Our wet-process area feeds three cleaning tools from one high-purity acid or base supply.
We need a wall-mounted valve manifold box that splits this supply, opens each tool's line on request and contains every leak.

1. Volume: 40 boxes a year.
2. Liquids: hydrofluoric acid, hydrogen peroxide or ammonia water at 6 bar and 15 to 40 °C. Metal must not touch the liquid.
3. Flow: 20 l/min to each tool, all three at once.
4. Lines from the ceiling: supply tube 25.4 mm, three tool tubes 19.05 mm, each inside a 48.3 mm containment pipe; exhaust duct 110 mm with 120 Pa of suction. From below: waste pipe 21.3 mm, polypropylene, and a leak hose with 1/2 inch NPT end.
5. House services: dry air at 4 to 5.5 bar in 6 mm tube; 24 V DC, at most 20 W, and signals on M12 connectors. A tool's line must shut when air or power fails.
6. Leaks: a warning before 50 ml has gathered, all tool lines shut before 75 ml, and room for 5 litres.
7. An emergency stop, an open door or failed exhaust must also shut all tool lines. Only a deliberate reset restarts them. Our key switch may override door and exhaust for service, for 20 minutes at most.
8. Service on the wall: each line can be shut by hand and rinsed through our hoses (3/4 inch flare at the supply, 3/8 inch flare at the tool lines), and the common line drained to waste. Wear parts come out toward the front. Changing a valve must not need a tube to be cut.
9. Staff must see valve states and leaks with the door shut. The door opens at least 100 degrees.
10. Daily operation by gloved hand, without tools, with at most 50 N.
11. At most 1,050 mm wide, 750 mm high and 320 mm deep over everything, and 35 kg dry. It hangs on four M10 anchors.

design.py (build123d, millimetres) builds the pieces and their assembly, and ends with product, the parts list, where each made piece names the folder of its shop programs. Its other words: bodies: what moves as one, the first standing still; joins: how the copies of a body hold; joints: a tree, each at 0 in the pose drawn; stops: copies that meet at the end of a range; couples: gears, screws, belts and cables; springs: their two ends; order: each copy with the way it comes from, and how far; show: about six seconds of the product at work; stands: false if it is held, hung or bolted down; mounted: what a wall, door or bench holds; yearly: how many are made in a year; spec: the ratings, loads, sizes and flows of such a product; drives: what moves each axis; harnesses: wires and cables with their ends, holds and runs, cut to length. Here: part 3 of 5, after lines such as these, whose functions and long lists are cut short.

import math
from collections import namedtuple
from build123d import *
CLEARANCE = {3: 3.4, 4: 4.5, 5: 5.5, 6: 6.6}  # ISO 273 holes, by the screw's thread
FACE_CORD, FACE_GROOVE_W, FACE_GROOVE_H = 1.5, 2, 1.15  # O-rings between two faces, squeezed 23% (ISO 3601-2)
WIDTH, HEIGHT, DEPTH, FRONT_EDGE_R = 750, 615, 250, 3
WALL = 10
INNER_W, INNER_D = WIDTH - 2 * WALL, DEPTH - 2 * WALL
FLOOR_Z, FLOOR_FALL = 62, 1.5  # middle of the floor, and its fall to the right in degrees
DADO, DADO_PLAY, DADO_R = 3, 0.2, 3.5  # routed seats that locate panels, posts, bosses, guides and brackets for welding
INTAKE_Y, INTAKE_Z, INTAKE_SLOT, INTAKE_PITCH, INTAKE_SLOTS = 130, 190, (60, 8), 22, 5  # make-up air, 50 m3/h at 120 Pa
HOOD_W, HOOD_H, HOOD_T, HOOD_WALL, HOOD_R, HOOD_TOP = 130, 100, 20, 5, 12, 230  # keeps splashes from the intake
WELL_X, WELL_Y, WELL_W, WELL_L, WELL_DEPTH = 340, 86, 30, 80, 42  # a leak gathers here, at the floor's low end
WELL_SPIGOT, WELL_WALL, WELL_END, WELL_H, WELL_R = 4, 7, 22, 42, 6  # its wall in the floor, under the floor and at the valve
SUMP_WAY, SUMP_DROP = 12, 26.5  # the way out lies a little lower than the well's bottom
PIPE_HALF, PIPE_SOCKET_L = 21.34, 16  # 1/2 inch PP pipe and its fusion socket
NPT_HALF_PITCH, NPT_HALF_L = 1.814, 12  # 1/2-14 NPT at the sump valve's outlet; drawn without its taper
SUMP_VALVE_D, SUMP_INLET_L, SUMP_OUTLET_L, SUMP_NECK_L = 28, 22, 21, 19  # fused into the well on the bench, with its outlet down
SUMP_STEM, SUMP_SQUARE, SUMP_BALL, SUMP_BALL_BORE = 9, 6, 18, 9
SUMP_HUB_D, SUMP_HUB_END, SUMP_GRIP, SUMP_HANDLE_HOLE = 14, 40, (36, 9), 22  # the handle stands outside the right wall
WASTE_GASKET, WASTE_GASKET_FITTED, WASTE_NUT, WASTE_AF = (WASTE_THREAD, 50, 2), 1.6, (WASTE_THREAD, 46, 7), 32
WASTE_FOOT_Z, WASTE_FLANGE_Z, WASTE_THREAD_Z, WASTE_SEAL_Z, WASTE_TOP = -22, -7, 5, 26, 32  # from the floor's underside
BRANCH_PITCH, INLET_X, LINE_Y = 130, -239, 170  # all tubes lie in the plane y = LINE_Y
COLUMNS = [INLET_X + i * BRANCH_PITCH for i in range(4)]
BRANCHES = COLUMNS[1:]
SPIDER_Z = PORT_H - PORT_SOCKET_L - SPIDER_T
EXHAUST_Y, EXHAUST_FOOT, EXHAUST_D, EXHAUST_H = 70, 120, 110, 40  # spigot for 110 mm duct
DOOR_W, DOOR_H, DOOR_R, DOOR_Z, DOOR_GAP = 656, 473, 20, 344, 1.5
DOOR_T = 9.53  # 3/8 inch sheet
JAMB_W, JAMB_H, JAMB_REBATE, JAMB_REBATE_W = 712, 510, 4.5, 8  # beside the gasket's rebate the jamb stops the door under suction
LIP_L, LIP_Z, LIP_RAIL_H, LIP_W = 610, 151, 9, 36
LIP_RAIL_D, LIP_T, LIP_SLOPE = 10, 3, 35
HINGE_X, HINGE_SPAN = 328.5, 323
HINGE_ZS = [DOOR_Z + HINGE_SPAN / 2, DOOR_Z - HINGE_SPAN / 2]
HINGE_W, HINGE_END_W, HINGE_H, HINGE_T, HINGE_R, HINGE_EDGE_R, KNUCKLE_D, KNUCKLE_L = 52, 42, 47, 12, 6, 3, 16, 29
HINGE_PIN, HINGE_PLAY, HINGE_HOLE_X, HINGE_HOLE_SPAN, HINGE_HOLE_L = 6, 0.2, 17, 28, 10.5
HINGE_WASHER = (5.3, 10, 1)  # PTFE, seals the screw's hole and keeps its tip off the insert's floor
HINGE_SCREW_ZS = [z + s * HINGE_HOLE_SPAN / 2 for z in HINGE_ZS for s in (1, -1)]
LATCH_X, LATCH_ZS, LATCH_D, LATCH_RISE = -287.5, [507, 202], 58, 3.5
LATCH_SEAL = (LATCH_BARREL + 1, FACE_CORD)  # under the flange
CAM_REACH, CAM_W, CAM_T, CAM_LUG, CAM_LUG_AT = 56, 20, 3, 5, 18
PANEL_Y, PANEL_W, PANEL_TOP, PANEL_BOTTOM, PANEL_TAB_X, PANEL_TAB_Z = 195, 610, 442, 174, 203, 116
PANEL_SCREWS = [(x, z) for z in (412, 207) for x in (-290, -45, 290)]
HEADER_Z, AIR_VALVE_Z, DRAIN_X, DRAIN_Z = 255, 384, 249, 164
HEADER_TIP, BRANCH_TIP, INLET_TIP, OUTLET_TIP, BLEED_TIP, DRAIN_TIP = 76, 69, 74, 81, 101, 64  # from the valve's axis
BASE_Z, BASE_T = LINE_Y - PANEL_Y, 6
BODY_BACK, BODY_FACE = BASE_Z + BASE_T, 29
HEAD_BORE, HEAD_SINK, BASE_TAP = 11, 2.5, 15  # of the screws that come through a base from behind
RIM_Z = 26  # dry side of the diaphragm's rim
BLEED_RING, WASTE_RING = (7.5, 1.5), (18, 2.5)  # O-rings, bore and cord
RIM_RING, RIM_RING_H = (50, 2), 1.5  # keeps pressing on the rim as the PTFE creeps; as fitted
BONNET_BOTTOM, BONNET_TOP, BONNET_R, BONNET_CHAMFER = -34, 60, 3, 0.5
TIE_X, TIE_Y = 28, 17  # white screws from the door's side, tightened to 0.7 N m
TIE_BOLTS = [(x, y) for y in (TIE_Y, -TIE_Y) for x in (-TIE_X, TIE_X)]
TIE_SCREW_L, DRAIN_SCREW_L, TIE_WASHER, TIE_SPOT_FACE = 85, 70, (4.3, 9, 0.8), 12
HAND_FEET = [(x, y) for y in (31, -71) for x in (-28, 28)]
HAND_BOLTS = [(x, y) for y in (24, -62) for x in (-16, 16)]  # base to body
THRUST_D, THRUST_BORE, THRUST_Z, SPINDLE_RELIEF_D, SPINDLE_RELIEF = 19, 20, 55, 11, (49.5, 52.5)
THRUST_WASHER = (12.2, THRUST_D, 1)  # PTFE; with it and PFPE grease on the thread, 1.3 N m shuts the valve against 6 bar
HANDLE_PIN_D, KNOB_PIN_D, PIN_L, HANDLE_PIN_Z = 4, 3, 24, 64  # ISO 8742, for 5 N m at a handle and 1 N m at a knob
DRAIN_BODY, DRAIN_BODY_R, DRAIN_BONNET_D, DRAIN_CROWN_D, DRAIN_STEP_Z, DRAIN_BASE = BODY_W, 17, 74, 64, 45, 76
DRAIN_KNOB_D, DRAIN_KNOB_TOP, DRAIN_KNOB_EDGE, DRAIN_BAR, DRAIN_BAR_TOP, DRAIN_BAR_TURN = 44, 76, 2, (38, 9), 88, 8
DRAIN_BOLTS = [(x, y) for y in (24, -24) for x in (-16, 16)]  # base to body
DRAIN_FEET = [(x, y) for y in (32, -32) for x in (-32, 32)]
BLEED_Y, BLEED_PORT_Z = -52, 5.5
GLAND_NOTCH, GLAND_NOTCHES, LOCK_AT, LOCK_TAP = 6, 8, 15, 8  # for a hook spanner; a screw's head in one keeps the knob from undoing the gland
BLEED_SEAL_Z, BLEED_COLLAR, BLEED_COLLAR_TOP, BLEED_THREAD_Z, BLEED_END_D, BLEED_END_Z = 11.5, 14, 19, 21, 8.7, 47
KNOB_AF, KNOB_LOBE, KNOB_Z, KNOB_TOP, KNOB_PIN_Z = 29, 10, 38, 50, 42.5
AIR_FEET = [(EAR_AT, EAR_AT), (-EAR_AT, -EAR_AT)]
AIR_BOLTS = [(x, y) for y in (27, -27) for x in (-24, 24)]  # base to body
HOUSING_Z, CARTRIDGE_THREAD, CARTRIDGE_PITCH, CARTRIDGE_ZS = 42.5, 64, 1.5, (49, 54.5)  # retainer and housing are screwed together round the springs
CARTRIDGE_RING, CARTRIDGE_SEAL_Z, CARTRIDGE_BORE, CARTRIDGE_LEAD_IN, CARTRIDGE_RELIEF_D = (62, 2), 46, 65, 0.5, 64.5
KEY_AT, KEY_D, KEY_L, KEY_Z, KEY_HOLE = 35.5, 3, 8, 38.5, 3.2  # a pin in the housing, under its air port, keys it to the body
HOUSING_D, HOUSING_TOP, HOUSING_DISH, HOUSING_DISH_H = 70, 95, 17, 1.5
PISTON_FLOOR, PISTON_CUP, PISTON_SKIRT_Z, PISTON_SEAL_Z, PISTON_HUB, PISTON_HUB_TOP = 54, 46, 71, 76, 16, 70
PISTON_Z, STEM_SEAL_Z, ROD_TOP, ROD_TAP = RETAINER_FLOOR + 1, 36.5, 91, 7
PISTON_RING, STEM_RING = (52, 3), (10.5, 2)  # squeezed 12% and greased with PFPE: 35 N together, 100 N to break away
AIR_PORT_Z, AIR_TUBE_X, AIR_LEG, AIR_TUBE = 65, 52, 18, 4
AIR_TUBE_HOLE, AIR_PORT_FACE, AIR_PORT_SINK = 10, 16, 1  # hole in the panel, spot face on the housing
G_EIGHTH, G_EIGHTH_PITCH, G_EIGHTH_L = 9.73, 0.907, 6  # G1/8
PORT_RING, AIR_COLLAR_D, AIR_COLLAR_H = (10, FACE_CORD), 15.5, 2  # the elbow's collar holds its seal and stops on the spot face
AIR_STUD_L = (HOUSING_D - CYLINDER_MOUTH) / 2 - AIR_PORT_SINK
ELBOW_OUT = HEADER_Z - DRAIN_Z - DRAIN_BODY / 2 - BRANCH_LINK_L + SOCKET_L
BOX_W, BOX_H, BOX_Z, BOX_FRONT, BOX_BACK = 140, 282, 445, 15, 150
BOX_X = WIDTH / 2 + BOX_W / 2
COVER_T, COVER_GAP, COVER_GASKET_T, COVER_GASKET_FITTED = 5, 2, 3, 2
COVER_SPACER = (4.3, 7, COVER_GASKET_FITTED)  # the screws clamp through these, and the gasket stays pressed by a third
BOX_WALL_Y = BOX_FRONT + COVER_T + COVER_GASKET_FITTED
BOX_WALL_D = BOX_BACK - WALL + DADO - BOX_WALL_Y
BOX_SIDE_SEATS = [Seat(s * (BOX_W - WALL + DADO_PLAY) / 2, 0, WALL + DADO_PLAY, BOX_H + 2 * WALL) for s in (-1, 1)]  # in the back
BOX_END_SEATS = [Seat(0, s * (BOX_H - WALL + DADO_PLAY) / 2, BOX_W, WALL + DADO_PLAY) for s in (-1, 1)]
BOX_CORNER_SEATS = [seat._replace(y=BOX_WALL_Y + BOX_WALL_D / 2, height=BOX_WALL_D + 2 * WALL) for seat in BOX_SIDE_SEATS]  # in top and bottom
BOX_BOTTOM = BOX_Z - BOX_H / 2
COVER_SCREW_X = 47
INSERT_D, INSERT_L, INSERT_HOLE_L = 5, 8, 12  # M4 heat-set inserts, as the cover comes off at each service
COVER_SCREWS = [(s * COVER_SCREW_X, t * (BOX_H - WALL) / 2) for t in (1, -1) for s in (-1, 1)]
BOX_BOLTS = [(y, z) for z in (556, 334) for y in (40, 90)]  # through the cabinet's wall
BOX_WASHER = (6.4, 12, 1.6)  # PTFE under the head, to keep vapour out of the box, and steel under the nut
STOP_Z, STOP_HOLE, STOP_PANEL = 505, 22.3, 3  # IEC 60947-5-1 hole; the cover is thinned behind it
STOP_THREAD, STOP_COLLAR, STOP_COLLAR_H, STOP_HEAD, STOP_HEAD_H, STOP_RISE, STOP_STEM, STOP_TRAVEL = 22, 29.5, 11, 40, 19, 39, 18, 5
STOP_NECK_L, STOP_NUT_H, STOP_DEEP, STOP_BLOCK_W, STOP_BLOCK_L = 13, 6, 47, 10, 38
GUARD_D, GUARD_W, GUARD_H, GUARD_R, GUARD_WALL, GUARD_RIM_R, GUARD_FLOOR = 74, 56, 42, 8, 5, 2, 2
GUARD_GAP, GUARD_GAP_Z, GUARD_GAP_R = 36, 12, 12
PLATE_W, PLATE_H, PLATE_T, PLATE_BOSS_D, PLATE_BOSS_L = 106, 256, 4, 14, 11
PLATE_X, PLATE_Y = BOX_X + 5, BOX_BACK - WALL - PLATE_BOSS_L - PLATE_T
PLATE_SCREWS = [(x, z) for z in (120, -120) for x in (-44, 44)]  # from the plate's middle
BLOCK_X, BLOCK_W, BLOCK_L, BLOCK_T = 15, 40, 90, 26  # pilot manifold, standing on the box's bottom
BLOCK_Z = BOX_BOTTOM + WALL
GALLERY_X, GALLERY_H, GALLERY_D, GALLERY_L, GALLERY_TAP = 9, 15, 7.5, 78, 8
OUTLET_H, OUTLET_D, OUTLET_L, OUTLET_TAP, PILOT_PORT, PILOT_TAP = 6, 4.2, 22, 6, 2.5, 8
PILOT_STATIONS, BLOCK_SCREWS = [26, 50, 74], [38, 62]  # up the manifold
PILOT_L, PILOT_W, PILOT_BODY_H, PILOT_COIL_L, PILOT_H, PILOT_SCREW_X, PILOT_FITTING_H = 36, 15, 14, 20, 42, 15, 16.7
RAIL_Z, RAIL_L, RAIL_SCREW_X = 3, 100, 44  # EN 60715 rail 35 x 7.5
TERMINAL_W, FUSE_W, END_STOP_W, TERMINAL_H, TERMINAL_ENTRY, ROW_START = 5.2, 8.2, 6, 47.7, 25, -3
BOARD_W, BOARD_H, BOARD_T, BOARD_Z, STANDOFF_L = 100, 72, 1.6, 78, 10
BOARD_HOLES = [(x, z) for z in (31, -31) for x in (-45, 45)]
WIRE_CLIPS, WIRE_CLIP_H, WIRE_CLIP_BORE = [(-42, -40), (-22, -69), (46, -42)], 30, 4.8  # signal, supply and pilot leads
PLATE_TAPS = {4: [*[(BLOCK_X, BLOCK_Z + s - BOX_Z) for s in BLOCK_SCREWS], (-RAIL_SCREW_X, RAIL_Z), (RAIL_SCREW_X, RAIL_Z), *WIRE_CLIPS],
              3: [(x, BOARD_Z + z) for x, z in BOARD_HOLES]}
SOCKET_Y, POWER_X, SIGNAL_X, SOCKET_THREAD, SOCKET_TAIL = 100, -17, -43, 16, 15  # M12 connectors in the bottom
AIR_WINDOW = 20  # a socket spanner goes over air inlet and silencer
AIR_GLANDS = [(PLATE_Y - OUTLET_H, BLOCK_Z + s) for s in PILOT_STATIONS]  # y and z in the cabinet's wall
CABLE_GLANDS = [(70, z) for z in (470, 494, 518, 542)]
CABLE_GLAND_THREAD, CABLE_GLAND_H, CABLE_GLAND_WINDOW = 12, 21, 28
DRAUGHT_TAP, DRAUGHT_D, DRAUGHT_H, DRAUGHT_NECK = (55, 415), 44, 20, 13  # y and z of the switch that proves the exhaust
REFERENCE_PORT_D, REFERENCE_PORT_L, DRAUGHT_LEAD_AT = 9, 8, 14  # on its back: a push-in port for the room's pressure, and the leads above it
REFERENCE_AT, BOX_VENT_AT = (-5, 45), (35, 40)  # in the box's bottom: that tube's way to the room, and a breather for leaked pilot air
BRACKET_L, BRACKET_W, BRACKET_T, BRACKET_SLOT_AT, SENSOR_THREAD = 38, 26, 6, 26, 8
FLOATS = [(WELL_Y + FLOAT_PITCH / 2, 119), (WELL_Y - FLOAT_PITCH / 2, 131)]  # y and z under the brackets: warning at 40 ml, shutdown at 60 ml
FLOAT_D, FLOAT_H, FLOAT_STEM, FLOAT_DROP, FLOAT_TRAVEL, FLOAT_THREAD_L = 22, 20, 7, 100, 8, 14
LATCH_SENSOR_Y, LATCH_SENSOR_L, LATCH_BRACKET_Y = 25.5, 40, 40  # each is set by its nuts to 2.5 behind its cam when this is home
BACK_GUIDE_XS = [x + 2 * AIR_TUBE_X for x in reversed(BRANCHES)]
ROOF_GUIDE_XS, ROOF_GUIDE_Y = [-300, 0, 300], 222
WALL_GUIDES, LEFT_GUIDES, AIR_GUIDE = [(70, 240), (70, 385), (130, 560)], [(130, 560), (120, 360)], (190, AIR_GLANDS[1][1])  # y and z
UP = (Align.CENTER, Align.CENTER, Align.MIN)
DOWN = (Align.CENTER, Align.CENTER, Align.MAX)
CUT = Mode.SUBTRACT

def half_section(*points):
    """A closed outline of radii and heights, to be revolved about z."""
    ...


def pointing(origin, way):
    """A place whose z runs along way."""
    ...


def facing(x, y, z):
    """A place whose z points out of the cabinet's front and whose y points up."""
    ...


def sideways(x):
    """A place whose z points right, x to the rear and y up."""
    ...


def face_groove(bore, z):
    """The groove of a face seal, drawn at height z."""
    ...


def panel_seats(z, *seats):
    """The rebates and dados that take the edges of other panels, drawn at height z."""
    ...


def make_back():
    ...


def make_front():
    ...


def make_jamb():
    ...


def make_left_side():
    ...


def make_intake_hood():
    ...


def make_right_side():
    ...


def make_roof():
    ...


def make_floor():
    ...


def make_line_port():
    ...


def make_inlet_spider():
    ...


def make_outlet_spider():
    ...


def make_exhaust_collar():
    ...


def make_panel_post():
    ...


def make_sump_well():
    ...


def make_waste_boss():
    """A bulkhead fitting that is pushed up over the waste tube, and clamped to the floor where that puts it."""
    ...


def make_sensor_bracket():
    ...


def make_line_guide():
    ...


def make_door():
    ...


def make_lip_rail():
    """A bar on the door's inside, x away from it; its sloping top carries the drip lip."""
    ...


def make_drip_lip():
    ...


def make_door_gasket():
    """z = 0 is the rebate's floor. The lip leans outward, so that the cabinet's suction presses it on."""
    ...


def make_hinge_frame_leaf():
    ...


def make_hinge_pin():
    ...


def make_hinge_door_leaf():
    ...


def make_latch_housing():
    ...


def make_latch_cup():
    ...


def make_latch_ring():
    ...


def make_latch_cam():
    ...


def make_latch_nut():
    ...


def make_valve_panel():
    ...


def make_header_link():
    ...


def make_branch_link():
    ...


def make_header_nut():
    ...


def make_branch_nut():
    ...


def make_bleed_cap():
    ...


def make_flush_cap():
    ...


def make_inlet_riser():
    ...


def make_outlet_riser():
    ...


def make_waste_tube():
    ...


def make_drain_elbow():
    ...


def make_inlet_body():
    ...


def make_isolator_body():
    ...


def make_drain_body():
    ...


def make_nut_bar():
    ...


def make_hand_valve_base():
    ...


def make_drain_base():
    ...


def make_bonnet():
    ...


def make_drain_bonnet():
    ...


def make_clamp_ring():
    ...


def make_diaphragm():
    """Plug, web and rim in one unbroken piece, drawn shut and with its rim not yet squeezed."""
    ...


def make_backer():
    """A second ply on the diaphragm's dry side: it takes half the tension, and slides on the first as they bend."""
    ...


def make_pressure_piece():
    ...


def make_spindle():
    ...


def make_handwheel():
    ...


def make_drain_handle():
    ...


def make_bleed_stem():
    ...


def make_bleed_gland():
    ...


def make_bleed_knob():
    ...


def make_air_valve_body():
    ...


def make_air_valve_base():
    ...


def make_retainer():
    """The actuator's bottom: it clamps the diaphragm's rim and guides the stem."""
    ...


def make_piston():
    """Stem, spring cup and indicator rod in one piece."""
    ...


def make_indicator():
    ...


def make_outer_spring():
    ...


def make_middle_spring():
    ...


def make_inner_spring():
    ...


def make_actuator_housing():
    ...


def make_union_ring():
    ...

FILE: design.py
# ================================================================ control box
def make_box_back():
    with BuildPart() as back:
        Box(BOX_W, BOX_H, WALL, align=UP)
        extrude(panel_seats(WALL, *BOX_SIDE_SEATS, *BOX_END_SEATS), amount=-DADO, mode=CUT)
        with Locations(*[(PLATE_X - BOX_X + x, z, WALL) for x, z in PLATE_SCREWS]):
            Hole((PLATE_BOSS_D + DADO_PLAY) / 2, DADO)
    return back.part


def make_box_outer_side():
    with BuildPart() as side:
        with Locations((BOX_WALL_Y + BOX_WALL_D / 2, 0)):
            Box(BOX_WALL_D, BOX_H - 2 * (WALL - DADO), WALL, align=UP)
    return side.part


def make_box_inner_side():
    with BuildPart() as side:
        add(make_box_outer_side())
        with Locations(*[(y, z - BOX_Z) for y, z in BOX_BOLTS]):
            Hole(CLEARANCE[6] / 2)
        with BuildSketch():  # glands and exhaust switch stand through these
            for (y, low), *_, (_, high) in (AIR_GLANDS, CABLE_GLANDS):
                with Locations((y, (low + high) / 2 - BOX_Z)):
                    SlotCenterToCenter(high - low, CABLE_GLAND_WINDOW, rotation=90)
            with Locations((DRAUGHT_TAP[0], DRAUGHT_TAP[1] - BOX_Z)):
                Circle(CABLE_GLAND_WINDOW / 2)
        extrude(amount=WALL, mode=CUT)
    return side.part


def make_box_top():
    with BuildPart() as top:
        with Locations((0, BOX_WALL_Y + BOX_WALL_D / 2)):
            Box(BOX_W, BOX_WALL_D, WALL, align=UP)
        extrude(panel_seats(WALL, *BOX_CORNER_SEATS), amount=-DADO, mode=CUT)
        with Locations(*[facing(s * COVER_SCREW_X, BOX_WALL_Y, WALL / 2) for s in (-1, 1)]):
            Hole(INSERT_D / 2, INSERT_HOLE_L)
    return top.part


def make_box_bottom():
    with BuildPart() as bottom:
        add(make_box_top())
        with Locations((POWER_X, SOCKET_Y), (SIGNAL_X, SOCKET_Y)):
            Hole(SOCKET_THREAD / 2)
        with Locations(REFERENCE_AT, BOX_VENT_AT):
            Hole(G_EIGHTH / 2)
        with BuildSketch():  # air inlet and silencer screw into the pilot manifold from below
            with Locations((PLATE_X + BLOCK_X - BOX_X, PLATE_Y - GALLERY_H)):
                SlotCenterToCenter(2 * GALLERY_X, AIR_WINDOW)
        extrude(amount=WALL, mode=CUT)
    return bottom.part


def make_box_cover():
    with BuildPart() as cover:
        with Locations((COVER_GAP / 2, 0)):
            Box(BOX_W - COVER_GAP, BOX_H, COVER_T, align=DOWN)
        with Locations(*COVER_SCREWS):
            Hole(CLEARANCE[4] / 2)
        with Locations(pointing((0, STOP_Z - BOX_Z, -COVER_T), (0, 0, -1))):
            CounterBoreHole(STOP_HOLE / 2, STOP_HEAD / 2, COVER_T - STOP_PANEL)
    return cover.part


def make_cover_gasket():
    with BuildPart() as gasket:
        with BuildSketch():
            with Locations((COVER_GAP / 2, 0)):
                Rectangle(BOX_W - COVER_GAP, BOX_H)
            RectangleRounded(BOX_W - 2 * WALL, BOX_H - 2 * WALL, 2, mode=CUT)
        extrude(amount=COVER_GASKET_T)
        with Locations(*COVER_SCREWS):
            Hole(COVER_SPACER[1] / 2)
    return gasket.part


def make_plate_boss():
    with BuildPart() as boss:
        Cylinder(PLATE_BOSS_D / 2, PLATE_BOSS_L + DADO, align=DOWN)
        Hole(4 / 2)
    return boss.part


def make_mounting_plate():
    with BuildPart() as plate:
        with BuildSketch():
            RectangleRounded(PLATE_W, PLATE_H, 4)
        extrude(amount=-PLATE_T)
        with Locations(*PLATE_SCREWS):
            Hole(CLEARANCE[4] / 2)
        for d, places in PLATE_TAPS.items():
            with Locations(*places):
                Hole(d / 2)
    return plate.part


def make_pilot_manifold():
    with BuildPart() as block:
        Box(BLOCK_W, BLOCK_L, BLOCK_T, align=(Align.CENTER, Align.MIN, Align.MIN))
        with Locations(*[facing(s * GALLERY_X, 0, GALLERY_H) for s in (-1, 1)]):  # supply and exhaust galleries
            CounterBoreHole(GALLERY_D / 2, G_EIGHTH / 2, GALLERY_TAP, GALLERY_L)
        for y in PILOT_STATIONS:
            with Locations((0, y, BLOCK_T)):
                Hole(PILOT_PORT / 2, BLOCK_T - OUTLET_H)
                with GridLocations(2 * GALLERY_X, 0, 2, 1):
                    Hole(PILOT_PORT / 2, BLOCK_T - GALLERY_H)
                with GridLocations(2 * PILOT_SCREW_X, 0, 2, 1):
                    Hole(3 / 2, PILOT_TAP)
            with Locations(pointing((-BLOCK_W / 2, y, OUTLET_H), (-1, 0, 0))):
                CounterBoreHole(OUTLET_D / 2, 5 / 2, OUTLET_TAP, OUTLET_L)
        with Locations(*[(0, y) for y in BLOCK_SCREWS]):
            Hole(CLEARANCE[4] / 2)
    return block.part


def make_relay_board():
    with BuildPart() as board:
        Box(BOARD_W, BOARD_H, BOARD_T, align=UP)
        with Locations(*BOARD_HOLES):
            Hole(3.2 / 2)
    return board.part


# ================================================================ bought units
def hexagon(across_flats, bottom, top):
    with BuildPart() as prism:
        with BuildSketch(Plane.XY.offset(bottom)):
            RegularPolygon(across_flats / 2, 6, major_radius=False)
        extrude(amount=top - bottom)
    return prism.part


def guard_outline(z, inset):
    """A circle with two flats, so much smaller all round than the guard."""
    with BuildSketch(Plane.XY.offset(z)) as outline:
        Circle(GUARD_D / 2 - inset)
        Rectangle(GUARD_W - 2 * inset, GUARD_D, mode=Mode.INTERSECT)
        fillet([v for v in outline.vertices() if abs(v.X) > 1], GUARD_R - inset)
    return outline.sketch


def make_stop_guard():
    with BuildPart() as guard:
        extrude(guard_outline(0, 0), amount=GUARD_H)
        extrude(guard_outline(GUARD_FLOOR, GUARD_WALL), amount=GUARD_H, mode=CUT)
        fillet(guard.edges().group_by(Axis.Z)[-1], GUARD_RIM_R)
        Hole(STOP_HOLE / 2)
        with BuildSketch(Plane.YZ):  # lower at both flats for the hand that pulls the button free
            with Locations((0, GUARD_GAP_Z)):
                RectangleRounded(GUARD_GAP, GUARD_H, GUARD_GAP_R, align=(Align.CENTER, Align.MIN))
        extrude(amount=GUARD_D, both=True, mode=CUT)
    return guard.part


def make_stop_body():
    with BuildPart() as body:
        Cylinder(STOP_COLLAR / 2, STOP_COLLAR_H, align=UP)
        fillet(body.edges().group_by(Axis.Z)[-1], 1.2)
        Cylinder(STOP_THREAD / 2, STOP_NECK_L, align=DOWN)
        with Locations((0, 0, STOP_COLLAR_H)):
            Hole(STOP_STEM / 2 + 0.15, STOP_TRAVEL + 4)
    return body.part


def make_stop_head():
    with BuildPart() as head:
        with Locations((0, 0, STOP_RISE)):
            Cylinder(STOP_HEAD / 2, STOP_HEAD_H, align=DOWN)
        fillet(head.edges().group_by(Axis.Z)[-1], STOP_HEAD_H / 2)
        fillet(head.edges().group_by(Axis.Z)[0], 1.5)
        with Locations((0, 0, STOP_COLLAR_H - 4)):
            Cylinder(STOP_STEM / 2, STOP_HEAD_H, align=UP)
    return head.part


def make_stop_nut():
    with BuildPart() as nut:
        Cylinder(STOP_COLLAR / 2, STOP_NUT_H, align=DOWN)
        Hole(STOP_THREAD / 2)
        with PolarLocations(STOP_COLLAR / 2, 12):
            Hole(1.5)
    return nut.part


def make_stop_contacts():
    with BuildPart() as contacts:
        with Locations((0, 0, -STOP_NECK_L)):
            Box(STOP_COLLAR, STOP_COLLAR, 6, align=DOWN)
        fillet(contacts.edges().filter_by(Axis.Z), 2)
        with Locations((0, 0, -STOP_DEEP)), GridLocations(STOP_BLOCK_W, 0, 2, 1):
            Box(STOP_BLOCK_W - 0.3, STOP_BLOCK_L, STOP_DEEP - STOP_NECK_L - 6, align=UP)
        with Locations((0, 0, 8 - STOP_DEEP)), GridLocations(STOP_BLOCK_W, STOP_BLOCK_L, 2, 2):  # wire entries
            Box(4.5, 12, 4.5, mode=CUT)
        with Locations((0, 0, -STOP_DEEP)), GridLocations(STOP_BLOCK_W, STOP_BLOCK_L - 10, 2, 2):  # terminal screws
            Hole(3, 2)
    return contacts.part


def make_air_elbow():
    """The thread points to -z; the tube leaves along -y."""
    leg_at = AIR_TUBE_X - HOUSING_D / 2 + AIR_PORT_SINK
    with BuildPart() as elbow:
        Cylinder(G_EIGHTH / 2, AIR_STUD_L, align=DOWN)
        Cylinder(AIR_COLLAR_D / 2, AIR_COLLAR_H, align=UP)
        extrude(face_groove(G_EIGHTH, 0), amount=FACE_GROOVE_H, mode=CUT)
        add(hexagon(13, AIR_COLLAR_H, 6))
        Cylinder(4.5, leg_at, align=UP)
        with Locations((0, 0, leg_at - 1)):
            Box(12, 12, 15)
        with Locations(facing(0, -AIR_LEG, leg_at)):
            Cylinder(5, AIR_LEG, align=DOWN)
            Hole(PILOT_PORT / 2, AIR_LEG + 2)
        Hole(1, leg_at)
    return elbow.part


def push_in_fitting(thread, thread_l, across_flats, hexagon_h, height, tube, bore):
    """It is sold with its seal under the hexagon."""
    with BuildPart() as fitting:
        Cylinder(thread / 2, thread_l, align=DOWN)
        add(hexagon(across_flats, 0, hexagon_h))
        Cylinder(tube / 2 + 2.9, height - 2.3, align=UP)
        Cylinder(tube / 2 + 1, height, align=UP)
        Hole(bore / 2)
        with Locations((0, 0, height)):
            Cylinder(tube / 2 + 2, 1.1, align=DOWN)  # release collar
            Cylinder(tube / 2 + 0.1, height - 2, align=DOWN, mode=CUT)  # the tube stops here
    return fitting.part


def make_pilot_fitting():
    return push_in_fitting(5, 4, 10, 4, PILOT_FITTING_H, AIR_TUBE, 2.5)


def make_air_inlet():
    return push_in_fitting(G_EIGHTH, G_EIGHTH_L, 13, 5, 19, 6, 4.5)


def make_reference_fitting():
    return push_in_fitting(G_EIGHTH, G_EIGHTH_L, 13, 5, PILOT_FITTING_H, AIR_TUBE, 3)


def make_silencer():
    with BuildPart() as silencer:
        Cylinder(G_EIGHTH / 2, G_EIGHTH_L, align=DOWN)
        add(hexagon(13, 0, 4))
        Cone(6, 4, 18, align=UP)
        Hole(2.5, 14)
    return silencer.part


def make_pilot_valve():
    with BuildPart() as valve:
        Box(PILOT_L, PILOT_W, PILOT_BODY_H, align=UP)
        Box(PILOT_COIL_L, PILOT_W, PILOT_H, align=UP)
        fillet(valve.edges().filter_by(Axis.Y).group_by(Axis.Z)[-1], 2)
        with GridLocations(2 * PILOT_SCREW_X, 0, 2, 1):
            Hole(CLEARANCE[3] / 2)
        with GridLocations(GALLERY_X, 0, 3, 1):  # supply, outlet, exhaust
            Hole(PILOT_PORT / 2, 5)
    return valve.part


def make_din_rail():
    with BuildPart() as rail:
        with BuildSketch(Plane.YZ):
            Polygon((0, 0), (13.5, 0), (13.5, 6.5), (17.5, 6.5), (17.5, 7.5), (12.5, 7.5), (12.5, 1), (0, 1), align=None)
            mirror(about=Plane.YZ)
        extrude(amount=RAIL_L / 2, both=True)
        with GridLocations(2 * RAIL_SCREW_X, 0, 2, 1):
            Hole(CLEARANCE[4] / 2)
    return rail.part


def rail_block(width, height, entries=True):
    """A block whose lips take the flanges of the rail; z = 0 is the rail's back."""
    with BuildPart() as block:
        with Locations((0, 0, 2)):
            Box(width, TERMINAL_H, min(height, 37), align=UP)
            Box(width, 33.4, height, align=UP)
        Box(width, 32, 7.5, align=UP, mode=CUT)
        with Locations((0, 0, 7.5)):
            Box(width, 35.1, 1.05, align=DOWN, mode=CUT)
        if entries:
            with Locations((0, 0, TERMINAL_ENTRY)), GridLocations(0, TERMINAL_H, 1, 2):
                Box(3, 16, 8, mode=CUT)
    return block.part


def make_rail_terminal():
    return rail_block(TERMINAL_W, 47.5)


def make_fuse_terminal():
    return rail_block(FUSE_W, 56)


def make_end_stop():
    return rail_block(END_STOP_W, 33, entries=False)


def make_cable_gland():
    with BuildPart() as gland:
        Cylinder(7, CABLE_GLAND_H, align=UP)
        fillet(gland.edges().group_by(Axis.Z)[-1], 4)
        Cylinder(CABLE_GLAND_THREAD / 2, 8, align=DOWN)
        add(hexagon(15, 0, 5))
        add(hexagon(15, 6, 14))
        Hole(AIR_TUBE / 2 + 0.05)  # as tightened
    return gland.part


def make_wire_clip():
    with BuildPart() as clip:
        Cylinder(4 / 2, 6, align=DOWN)
        add(hexagon(7, 0, WIRE_CLIP_H))
        with Locations(facing(0, 0, WIRE_CLIP_H)):
            Cylinder(WIRE_CLIP_BORE / 2 + 2, 8)
            Hole(WIRE_CLIP_BORE / 2)
    return clip.part


def make_power_plug():
    """M12 A-coded panel plug, IEC 61076-2-101."""
    with BuildPart() as plug:
        Cylinder(SOCKET_THREAD / 2, SOCKET_TAIL, align=DOWN)
        add(hexagon(18, 0, 3))
        Cylinder(12 / 2, 13, align=UP)
        with Locations((0, 0, 4)):
            Cylinder(4.3, 9, align=UP, mode=CUT)
            with PolarLocations(2.5, 4, 45):
                Cylinder(0.5, 7, align=UP)
    return plug.part


def make_signal_socket():
    """M12 A-coded panel socket, IEC 61076-2-101."""
    with BuildPart() as socket:
        Cylinder(SOCKET_THREAD / 2, SOCKET_TAIL, align=DOWN)
        add(hexagon(18, 0, 4))
        with Locations((0, 0, 4)):
            Hole(12 / 2, 9)
            Cylinder(4.2, 9, align=DOWN)
            Hole(0.45, 8)
            with PolarLocations(2.75, 7):
                Hole(0.45, 8)
    return socket.part


def make_exhaust_switch():
    """The thread's bore senses the cabinet; the other side of its diaphragm is sealed from the box, and piped to the room."""
    with BuildPart() as switch:
        with Locations((0, 0, DRAUGHT_NECK)):
            Cylinder(DRAUGHT_D / 2, DRAUGHT_H, align=UP)
        fillet(switch.edges().filter_by(GeomType.CIRCLE), 2)
        add(hexagon(14, 0, DRAUGHT_NECK))
        Cylinder(G_EIGHTH / 2, WALL, align=DOWN)
        Cylinder(1.5, WALL, align=DOWN, mode=CUT)
        with Locations((0, 0, DRAUGHT_NECK + DRAUGHT_H)):
            Cylinder(REFERENCE_PORT_D / 2, REFERENCE_PORT_L, align=UP)
            Cylinder(PILOT_PORT / 2, REFERENCE_PORT_L, align=UP, mode=CUT)
    return switch.part


def make_float_stem():
    with BuildPart() as stem:
        Cylinder(SENSOR_THREAD / 2, FLOAT_THREAD_L, align=UP)
        add(hexagon(13, -4, 0))
        Cylinder(FLOAT_STEM / 2, FLOAT_DROP, align=DOWN)
        with Locations((0, 0, -FLOAT_DROP - 1), (0, 0, FLOAT_H + FLOAT_TRAVEL - FLOAT_DROP + 1)):  # the float's stops
            Cylinder(6, 2)
    return stem.part


def make_float():
    with BuildPart() as buoy:
        Cylinder(FLOAT_D / 2, FLOAT_H, align=UP)
        fillet(buoy.edges().filter_by(GeomType.CIRCLE), 2)
        Hole(FLOAT_STEM / 2 + 0.2)
    return buoy.part


def make_latch_sensor():
    with BuildPart() as sensor:
        Cylinder(SENSOR_THREAD / 2, LATCH_SENSOR_L, align=DOWN)
        chamfer(sensor.edges().filter_by(GeomType.CIRCLE), 0.5)
    return sensor.part


def make_sump_valve():
    """The ball lies at the origin; the inlet points to -y, the outlet down and the stem to +x."""
    with BuildPart() as valve:
        with Locations((0, SUMP_VALVE_D / 2)):
            Box(SUMP_VALVE_D, SUMP_VALVE_D / 2 + SUMP_INLET_L, SUMP_VALVE_D, align=(Align.CENTER, Align.MAX, Align.CENTER))
        fillet(valve.edges().filter_by(Axis.Y), 8)
        with Locations(facing(0, -SUMP_INLET_L, 0)):
            Cylinder(PIPE_HALF / 2, PIPE_SOCKET_L, align=UP)
        with Locations(Rot(0, 0, 30)):
            add(hexagon(26, -SUMP_OUTLET_L, 0))
        with Locations(sideways(SUMP_NECK_L)):
            Cylinder(SUMP_HUB_D / 2 + 1, SUMP_NECK_L, align=DOWN)
            Hole(SUMP_STEM / 2, SUMP_NECK_L)
        with Locations(facing(0, -SUMP_INLET_L - PIPE_SOCKET_L, 0)):
            Hole(SUMP_BALL_BORE / 2, SUMP_INLET_L + PIPE_SOCKET_L)
        with Locations(pointing((0, 0, -SUMP_OUTLET_L), (0, 0, -1))):
            CounterBoreHole(SUMP_BALL_BORE / 2, PIPE_HALF / 2, NPT_HALF_L, SUMP_OUTLET_L)
        Sphere(SUMP_BALL / 2 + 0.05, mode=CUT)
    return valve.part


def make_sump_ball():
    with BuildPart() as ball:
        Sphere(SUMP_BALL / 2)
        with Locations(sideways(SUMP_NECK_L)):
            Cylinder(SUMP_STEM / 2 - 0.05, SUMP_NECK_L, align=DOWN)
            Box(SUMP_SQUARE, SUMP_SQUARE, SUMP_SQUARE, align=UP)
        with Locations(Pos(0, 0, -1), facing(0, 1, 0)):  # its angled way
            Cylinder(SUMP_BALL_BORE / 2, SUMP_BALL, align=UP, mode=CUT)
    return ball.part


def make_sump_handle():
    with BuildPart() as handle:
        with Locations(sideways(SUMP_HUB_END)):
            Cylinder(SUMP_HUB_D / 2, SUMP_HUB_END - SUMP_NECK_L - 0.1, align=DOWN)
        with BuildSketch(Plane.YZ.offset(SUMP_HUB_END)):
            SlotOverall(*SUMP_GRIP)
        extrude(amount=12)
        with Locations(sideways(SUMP_NECK_L)):
            Box(SUMP_SQUARE, SUMP_SQUARE, SUMP_SQUARE, align=UP, mode=CUT)
    return handle.part


# ================================================================ standard parts
PAN_HEADS = {3: (5.6, 2.4), 4: (8, 3.1), 5: (9.5, 3.7), 6: (12, 4.6)}  # ISO 7045: head diameter and height


def make_pan_screw(d, length):
    head, high = PAN_HEADS[d]
    with BuildPart() as screw:
        Cylinder(head / 2, high, align=UP)
        fillet(screw.edges().group_by(Axis.Z)[-1], 0.55 * high)
        Cylinder(d / 2, length, align=DOWN)
        chamfer(screw.edges().group_by(Axis.Z)[0], 0.1 * d)
        with Locations((0, 0, high)):
            Box(d, 0.2 * d, high, mode=CUT)
            Box(0.2 * d, d, high, mode=CUT)
    return screw.part


def make_foot_screw():
    """ISO 7380 M5 x 16."""
    with BuildPart() as screw:
        Cylinder(9.5 / 2, 2.75, align=UP)
        fillet(screw.edges().group_by(Axis.Z)[-1], 2.3)
        Cylinder(5 / 2, 16, align=DOWN)
        chamfer(screw.edges().group_by(Axis.Z)[0], 0.6)
        add(hexagon(3, 0.75, 2.75), mode=CUT)
    return screw.part


def make_tie_screw(length):
    """ISO 4762 M4."""
    with BuildPart() as screw:
        Cylinder(7 / 2, 4, align=UP)
        Cylinder(4 / 2, length, align=DOWN)
        ends = screw.edges().filter_by(GeomType.CIRCLE).group_by(Axis.Z)
        chamfer(ends[0] + ends[-1], 0.4)
        add(hexagon(3, 2, 4), mode=CUT)
    return screw.part


def make_key_pin():
    with BuildPart() as pin:
        Cylinder(KEY_D / 2, KEY_L, align=UP)
        chamfer(pin.edges().filter_by(GeomType.CIRCLE), 0.3)
    return pin.part


def make_countersunk_screw(length):
    """ISO 10642 M4."""
    with BuildPart() as screw:
        revolve(half_section((0, 0), (4.48, 0), (2, -2.48), (2, 0.4 - length), (1.6, -length), (0, -length)), Axis.Z)
        add(hexagon(2.5, -1.8, 0), mode=CUT)
    return screw.part


def make_washer(bore, outside, thickness):
    with BuildPart() as washer:
        Cylinder(outside / 2, thickness, align=UP)
        Hole(bore / 2)
    return washer.part


def make_grooved_pin(d):
    with BuildPart() as pin:
        Cylinder(d / 2, PIN_L, align=UP)
        chamfer(pin.edges().filter_by(GeomType.CIRCLE), 0.3)
        with Locations((0, 0, PIN_L / 2)), PolarLocations(d / 2, 3):
            Cylinder(d / 10, PIN_L / 3, mode=CUT)  # beside each groove a ridge, 5% over size, bites into the shaft
    return pin.part


def make_nut(d, across_flats, height):
    with BuildPart() as nut:
        add(hexagon(across_flats, 0, height))
        Hole(d / 2)
    return nut.part


def make_standoff():
    with BuildPart() as standoff:
        add(hexagon(5.5, 0, STANDOFF_L))
        Cylinder(3 / 2, 6, align=DOWN)
        with Locations((0, 0, STANDOFF_L)):
            Hole(3 / 2, 7)
    return standoff.part


def make_cover_insert():
    with BuildPart() as insert:
        Cylinder(INSERT_D / 2, INSERT_L, align=DOWN)
        Hole(4 / 2)
    return insert.part


def make_o_ring(bore, cord):
    with BuildPart() as ring:
        Torus((bore + cord) / 2, cord / 2)
    return ring.part

# ================================================================ places
FRONT, REAR, LEFT, RIGHT, ABOVE, BELOW = [0, -1, 0], [0, 1, 0], [-1, 0, 0], [1, 0, 0], [0, 0, 1], [0, 0, -1]
FLIP = Rot(180, 0, 0)

HAND_VALVES = [facing(x, LINE_Y, HEADER_Z) for x in COLUMNS]
DRAIN_VALVE = facing(DRAIN_X, LINE_Y, DRAIN_Z)
WHEEL_VALVES = [*HAND_VALVES, DRAIN_VALVE]
SPINDLES = [*HAND_VALVES, DRAIN_VALVE * Rot(0, 0, DRAIN_BAR_TURN)]
AIR_VALVES = [facing(x, LINE_Y, AIR_VALVE_Z) for x in BRANCHES]
AIR_PORTS = [at * Pos(HOUSING_D / 2 - AIR_PORT_SINK, 0, AIR_PORT_Z) * Rot(0, 90, 90) for at in AIR_VALVES]
BLEED_VALVES = [at * Pos(0, BLEED_Y) for at in HAND_VALVES]
VALVE_FEET = [*[(x + u, HEADER_Z + v) for x in COLUMNS for u, v in HAND_FEET], *[(DRAIN_X + u, DRAIN_Z + v) for u, v in DRAIN_FEET],
              *[(x + u, AIR_VALVE_Z + v) for x in BRANCHES for u, v in AIR_FEET]]
TIE_SEATS = [at * Pos(x, y, BONNET_TOP) for at in HAND_VALVES for x, y in TIE_BOLTS]
DRAIN_TIE_SEATS = [DRAIN_VALVE * Pos(x, y, DRAIN_STEP_Z) for x, y in TIE_BOLTS]

INLET_JOINT = Pos(INLET_X, LINE_Y, HEADER_Z + INLET_TIP)
HEADER_JOINTS = [pointing((x + BRANCH_PITCH - HEADER_TIP, LINE_Y, HEADER_Z), LEFT) for x in COLUMNS]
OUTLET_JOINTS = [Pos(x, LINE_Y, AIR_VALVE_Z + OUTLET_TIP) for x in BRANCHES]
WASTE_JOINT = Pos(DRAIN_X, LINE_Y, DRAIN_Z - DRAIN_TIP) * FLIP
BRANCH_JOINTS = [*[Pos(x, LINE_Y, HEADER_Z + BRANCH_TIP) for x in BRANCHES], Pos(DRAIN_X, LINE_Y, HEADER_Z - ELBOW_OUT) * FLIP]
BLEED_JOINTS = [Pos(x, LINE_Y - BLEED_PORT_Z, HEADER_Z - BLEED_TIP) * FLIP for x in COLUMNS]

FLOOR = Location((0, DEPTH / 2, FLOOR_Z), (0, FLOOR_FALL, 0))
SUMP_WELL = FLOOR * Pos(WELL_X, WELL_Y - DEPTH / 2, -WALL / 2)
SUMP_VALVE = Pos((SUMP_WELL * Pos(0, WELL_L / 2 + WELL_END + SUMP_INLET_L, -SUMP_DROP)).position)
WASTE_AT = (DRAIN_X / math.cos(math.radians(FLOOR_FALL)) - (WASTE_SEAL_Z - WALL / 2) * math.tan(math.radians(FLOOR_FALL)), LINE_Y - DEPTH / 2)
WASTE_BOSS = FLOOR * Pos(*WASTE_AT, -WALL / 2)  # square to the floor, with its seal on the tube's axis
FLOAT_SWITCHES = [Pos(INNER_W / 2 - BRACKET_SLOT_AT, y, z) for y, z in FLOATS]
FLOAT_BRACKETS = [FLOAT_SWITCHES[0] * Pos(0, 0, BRACKET_T) * FLIP, FLOAT_SWITCHES[1]]  # their slots face each other
LATCH_SENSOR_X = BRACKET_SLOT_AT - INNER_W / 2
LATCH_BRACKETS = [facing(LATCH_SENSOR_X, LATCH_BRACKET_Y + BRACKET_T, z) * Rot(0, 0, 180) for z in LATCH_ZS]
LINE_GUIDES = [*[facing(x, DEPTH - WALL, AIR_VALVE_Z) for x in BACK_GUIDE_XS],
               *[Location((INNER_W / 2, y, z), (0, -90, 0)) for y, z in WALL_GUIDES],
               *[Pos(x, ROOF_GUIDE_Y, HEIGHT - WALL) * FLIP for x in ROOF_GUIDE_XS],
               *[Location((-INNER_W / 2, y, z), (0, 90, 0)) for y, z in LEFT_GUIDES], Location((INNER_W / 2, *AIR_GUIDE), (0, -90, -90))]
LIP = Location((0, DOOR_T, LIP_Z), (0, 0, 90))
HINGES = [facing(HINGE_X, -KNUCKLE_D / 2, z) for z in HINGE_ZS]
JAMB_SCREWS = [pointing((HINGE_X + HINGE_HOLE_X, 2 * WALL, z), REAR) for z in HINGE_SCREW_ZS]
DOOR_SCREWS = [pointing((HINGE_X - HINGE_HOLE_X, DOOR_T, z), REAR) for z in HINGE_SCREW_ZS]
LATCHES = [facing(LATCH_X, 0, z) for z in LATCH_ZS]

BOX_SCREWS = [pointing((INNER_W / 2, y, z), LEFT) for y, z in BOX_BOLTS]
BOX_NUTS = [pointing((WIDTH / 2 + WALL, y, z), RIGHT) for y, z in BOX_BOLTS]
COVER_INSERTS = [facing(BOX_X + x, BOX_WALL_Y, BOX_Z + z) for x, z in COVER_SCREWS]
PLATE = facing(PLATE_X, PLATE_Y, BOX_Z)
COVER = facing(BOX_X, BOX_FRONT, BOX_Z)
STOP_BUTTON = facing(BOX_X, BOX_FRONT - GUARD_FLOOR, STOP_Z)
PILOT_BLOCK = facing(PLATE_X + BLOCK_X, PLATE_Y, BLOCK_Z)
PILOTS = [PILOT_BLOCK * Pos(0, y, BLOCK_T) for y in PILOT_STATIONS]
PILOT_OUTLETS = [PILOT_BLOCK * Pos(-BLOCK_W / 2, y, OUTLET_H) * Rot(0, -90, 30) for y in PILOT_STATIONS]
AIR_INLET = PILOT_BLOCK * facing(-GALLERY_X, 0, GALLERY_H)
BOARD = PLATE * Pos(0, BOARD_Z, STANDOFF_L)
EXHAUST_SWITCH = sideways(WIDTH / 2) * Pos(*DRAUGHT_TAP)
REFERENCE_FITTING, BOX_VENT = (Pos(BOX_X + x, y, BOX_BOTTOM + WALL) for x, y in (REFERENCE_AT, BOX_VENT_AT))


def copies(piece, places):
    return [place * piece for place in places]


def raised(places, z):
    return [place * Pos(0, 0, z) for place in places]


def across(places, z):
    """Places of a cross pin through the axis of each, at height z."""
    return [place * Pos(-PIN_L / 2, 0, z) * Rot(0, 90, 0) for place in places]


def from_behind(places, holes):
    """Places of the screws that come through each valve's base."""
    return [place * Pos(x, y, BASE_Z + HEAD_SINK) * FLIP for place in places for x, y in holes]


BASE_SCREWS = from_behind(HAND_VALVES, HAND_BOLTS) + from_behind([DRAIN_VALVE], DRAIN_BOLTS) + from_behind(AIR_VALVES, AIR_BOLTS)

if __name__ == "__main__":
    assembly = Compound(children=[
        facing(0, DEPTH, 0) * make_back(),  # Back-1
        facing(0, WALL, 0) * make_front(),  # Front-1
        facing(0, 2 * WALL, DOOR_Z) * make_jamb(),  # Jamb-1
        sideways(-WIDTH / 2) * make_left_side(),  # Left side-1
        sideways(-INNER_W / 2 - DADO) * Pos(INTAKE_Y, HOOD_TOP) * make_intake_hood(),  # Intake hood-1
        sideways(INNER_W / 2) * make_right_side(),  # Right side-1
        Pos(0, 0, HEIGHT - WALL) * make_roof(),  # Roof-1
        FLOOR * make_floor(),  # Floor-1
        *copies(make_line_port(), [Pos(x, LINE_Y, HEIGHT) for x in COLUMNS]),  # Line port
        Pos(0, EXHAUST_Y, HEIGHT) * make_exhaust_collar(),  # Exhaust collar-1
        *copies(make_panel_post(), [facing(x, PANEL_Y + WALL, z) for x, z in PANEL_SCREWS]),  # Panel post
        SUMP_WELL * make_sump_well(),  # Sump well-1
        SUMP_VALVE * make_sump_valve(),  # Sump valve-1
        SUMP_VALVE * make_sump_ball(),  # Sump ball-1
        SUMP_VALVE * make_sump_handle(),  # Sump handle-1
        WASTE_BOSS * make_waste_boss(),  # Waste boss-1
        WASTE_BOSS * Pos(0, 0, WASTE_SEAL_Z) * make_o_ring(*WASTE_RING),  # Waste seal-1
        WASTE_BOSS * Pos(0, 0, -WASTE_GASKET_FITTED) * make_washer(*WASTE_GASKET),  # Waste gasket-1
        WASTE_BOSS * Pos(0, 0, WALL) * make_nut(*WASTE_NUT),  # Waste nut-1
        *copies(make_sensor_bracket(), FLOAT_BRACKETS + LATCH_BRACKETS),  # Sensor bracket
        *copies(make_line_guide(), LINE_GUIDES),  # Line guide
        *copies(make_float_stem(), FLOAT_SWITCHES),  # Float stem
        *copies(make_float(), raised(FLOAT_SWITCHES, -FLOAT_DROP)),  # Float
        *copies(make_latch_sensor(), [facing(LATCH_SENSOR_X, LATCH_SENSOR_Y, z) for z in LATCH_ZS]),  # Latch sensor
        *copies(make_nut(SENSOR_THREAD, 13, 4), raised(FLOAT_SWITCHES + LATCH_BRACKETS, BRACKET_T) + [at * FLIP for at in LATCH_BRACKETS]),  # Sensor nut

        facing(0, DOOR_T, DOOR_Z) * make_door(),  # Door-1
        LIP * make_lip_rail(),  # Lip rail-1
        LIP * Rot(0, LIP_SLOPE, 0) * make_drip_lip(),  # Drip lip-1
        facing(0, WALL + JAMB_REBATE, DOOR_Z) * make_door_gasket(),  # Door gasket-1
        *copies(make_hinge_frame_leaf(), HINGES),  # Hinge frame leaf
        *copies(make_hinge_door_leaf(), HINGES),  # Hinge door leaf
        *copies(make_hinge_pin(), HINGES),  # Hinge pin
        *copies(make_washer(*HINGE_WASHER), JAMB_SCREWS + DOOR_SCREWS),  # Hinge washer
        *copies(make_pan_screw(5, 30), raised(JAMB_SCREWS, HINGE_WASHER[2])),  # Jamb screw
        *copies(make_pan_screw(5, 20), raised(DOOR_SCREWS, HINGE_WASHER[2])),  # Door screw
        *copies(make_latch_housing(), LATCHES),  # Latch housing
        *copies(make_o_ring(*LATCH_SEAL), raised(LATCHES, FACE_GROOVE_H / 2)),  # Latch seal
        *copies(make_latch_cup(), LATCHES),  # Latch cup
        *copies(make_latch_ring(), LATCHES),  # Latch ring
        *copies(make_latch_nut(), raised(LATCHES, -DOOR_T)),  # Latch nut
        *copies(make_latch_cam(), raised(LATCHES, -2 * WALL)),  # Latch cam
        *copies(make_pan_screw(5, 8), [at * FLIP for at in raised(LATCHES, -2 * WALL - CAM_T)]),  # Cam screw

        facing(0, PANEL_Y, 0) * make_valve_panel(),  # Valve panel-1
        *copies(make_pan_screw(6, 25), [facing(x, PANEL_Y, z) for x, z in PANEL_SCREWS]),  # Panel screw
        *copies(make_foot_screw(), [facing(x, PANEL_Y - BASE_T, z) for x, z in VALVE_FEET]),  # Foot screw
        HAND_VALVES[0] * make_inlet_body(),  # Inlet body-1
        *copies(make_isolator_body(), HAND_VALVES[1:]),  # Isolator body
        DRAIN_VALVE * make_drain_body(),  # Drain body-1
        *copies(make_hand_valve_base(), HAND_VALVES),  # Hand valve base
        DRAIN_VALVE * make_drain_base(),  # Drain base-1
        *copies(make_bonnet(), HAND_VALVES),  # Bonnet
        DRAIN_VALVE * make_drain_bonnet(),  # Drain bonnet-1
        *copies(make_nut_bar(), [at * Pos(s * TIE_X, 0, BODY_BACK) for at in WHEEL_VALVES for s in (-1, 1)]),  # Nut bar
        *copies(make_washer(*TIE_WASHER), TIE_SEATS + DRAIN_TIE_SEATS),  # Tie washer
        *copies(make_tie_screw(TIE_SCREW_L), raised(TIE_SEATS, TIE_WASHER[2])),  # Tie screw
        *copies(make_tie_screw(DRAIN_SCREW_L), raised(DRAIN_TIE_SEATS, TIE_WASHER[2])),  # Drain screw
        *copies(make_diaphragm(), WHEEL_VALVES + AIR_VALVES),  # Diaphragm
        *copies(make_backer(), WHEEL_VALVES + AIR_VALVES),  # Backer
        *copies(make_o_ring(*RIM_RING), raised(WHEEL_VALVES + AIR_VALVES, RIM_Z + RIM_RING_H / 2)),  # Rim seal
        *copies(make_clamp_ring(), WHEEL_VALVES),  # Clamp ring
        *copies(make_pressure_piece(), WHEEL_VALVES),  # Pressure piece
        *copies(make_spindle(), SPINDLES),  # Spindle
        *copies(make_washer(*THRUST_WASHER), raised(WHEEL_VALVES, THRUST_Z)),  # Thrust washer
        *copies(make_handwheel(), HAND_VALVES),  # Handwheel
        SPINDLES[-1] * make_drain_handle(),  # Drain handle-1
        *copies(make_grooved_pin(HANDLE_PIN_D), across(SPINDLES, HANDLE_PIN_Z)),  # Handle pin
        *copies(make_bleed_stem(), BLEED_VALVES),  # Bleed stem
        *copies(make_o_ring(*BLEED_RING), raised(BLEED_VALVES, BLEED_SEAL_Z)),  # Bleed seal
        *copies(make_bleed_gland(), BLEED_VALVES),  # Bleed gland
        *copies(make_pan_screw(3, 6), [at * Pos(0, -LOCK_AT, BODY_FACE) for at in BLEED_VALVES]),  # Lock screw
        *copies(make_bleed_knob(), BLEED_VALVES),  # Bleed knob
        *copies(make_grooved_pin(KNOB_PIN_D), across(BLEED_VALVES, KNOB_PIN_Z)),  # Knob pin
        BLEED_JOINTS[0] * make_flush_cap(),  # Flush cap-1
        *copies(make_bleed_cap(), BLEED_JOINTS[1:]),  # Bleed cap

        *copies(make_air_valve_body(), AIR_VALVES),  # Air valve body
        *copies(make_air_valve_base(), AIR_VALVES),  # Air valve base
        *copies(make_countersunk_screw(16), BASE_SCREWS),  # Base screw
        *copies(make_retainer(), AIR_VALVES),  # Retainer
        *copies(make_o_ring(*CARTRIDGE_RING), raised(AIR_VALVES, (CARTRIDGE_SEAL_Z + CARTRIDGE_ZS[0]) / 2)),  # Retainer seal
        *copies(make_key_pin(), [at * Pos(KEY_AT, 0, KEY_Z) for at in AIR_VALVES]),  # Key pin
        *copies(make_piston(), AIR_VALVES),  # Piston
        *copies(make_o_ring(*PISTON_RING), raised(AIR_VALVES, PISTON_SEAL_Z)),  # Piston seal
        *copies(make_o_ring(*STEM_RING), raised(AIR_VALVES, STEM_SEAL_Z)),  # Stem seal
        *copies(make_indicator(), raised(AIR_VALVES, ROD_TOP)),  # Indicator
        *copies(make_outer_spring(), raised(AIR_VALVES, PISTON_FLOOR)),  # Outer spring
        *copies(make_middle_spring(), raised(AIR_VALVES, PISTON_FLOOR)),  # Middle spring
        *copies(make_inner_spring(), raised(AIR_VALVES, PISTON_FLOOR)),  # Inner spring
        *copies(make_actuator_housing(), AIR_VALVES),  # Actuator housing
        *copies(make_union_ring(), AIR_VALVES),  # Union ring
        *copies(make_o_ring(*PORT_RING), raised(AIR_PORTS, FACE_GROOVE_H / 2)),  # Port seal
        *copies(make_air_elbow(), AIR_PORTS),  # Air elbow

        *copies(make_header_link(), HEADER_JOINTS),  # Header link
        *copies(make_header_nut(), [*HEADER_JOINTS, INLET_JOINT]),  # Header nut
        *copies(make_branch_link(), BRANCH_JOINTS),  # Branch link
        *copies(make_branch_nut(), [*BRANCH_JOINTS, *OUTLET_JOINTS, WASTE_JOINT]),  # Branch nut
        facing(DRAIN_X, LINE_Y, HEADER_Z) * make_drain_elbow(),  # Drain elbow-1
        INLET_JOINT * make_inlet_riser(),  # Inlet riser-1
        *copies(make_outlet_riser(), OUTLET_JOINTS),  # Outlet riser
        Pos(INLET_X, LINE_Y, HEIGHT + SPIDER_Z) * make_inlet_spider(),  # Inlet spider-1
        *copies(make_outlet_spider(), [Pos(x, LINE_Y, HEIGHT + SPIDER_Z) for x in BRANCHES]),  # Outlet spider
        WASTE_JOINT * make_waste_tube(),  # Waste tube-1

        facing(BOX_X, BOX_BACK, BOX_Z) * make_box_back(),  # Box back-1
        sideways(WIDTH / 2) * Pos(0, BOX_Z) * make_box_inner_side(),  # Box inner side-1
        sideways(WIDTH / 2 + BOX_W - WALL) * Pos(0, BOX_Z) * make_box_outer_side(),  # Box outer side-1
        Pos(BOX_X, 0, BOX_BOTTOM + BOX_H) * Rot(0, 180, 0) * make_box_top(),  # Box top-1
        Pos(BOX_X, 0, BOX_BOTTOM) * make_box_bottom(),  # Box bottom-1
        *copies(make_cover_insert(), COVER_INSERTS),  # Cover insert
        *copies(make_washer(*COVER_SPACER), COVER_INSERTS),  # Cover spacer
        *copies(make_washer(*BOX_WASHER), BOX_SCREWS),  # Sealing washer
        *copies(make_pan_screw(6, 30), raised(BOX_SCREWS, BOX_WASHER[2])),  # Box screw
        *copies(make_washer(*BOX_WASHER), BOX_NUTS),  # Box washer
        *copies(make_nut(6, 10, 5.2), raised(BOX_NUTS, BOX_WASHER[2])),  # Box nut
        facing(BOX_X, BOX_WALL_Y, BOX_Z) * make_cover_gasket(),  # Cover gasket-1
        COVER * make_box_cover(),  # Box cover-1
        *copies(make_pan_screw(4, 16), [COVER * Pos(x, z) for x, z in COVER_SCREWS]),  # Cover screw
        facing(BOX_X, BOX_FRONT, STOP_Z) * make_stop_guard(),  # Stop guard-1
        STOP_BUTTON * make_stop_body(),  # Stop body-1
        STOP_BUTTON * make_stop_head(),  # Stop head-1
        STOP_BUTTON * Pos(0, 0, -GUARD_FLOOR - STOP_PANEL) * make_stop_nut(),  # Stop nut-1
        STOP_BUTTON * make_stop_contacts(),  # Stop contacts-1
        *copies(make_plate_boss(), [PLATE * Pos(x, z, -PLATE_T) for x, z in PLATE_SCREWS]),  # Plate boss
        PLATE * make_mounting_plate(),  # Mounting plate-1
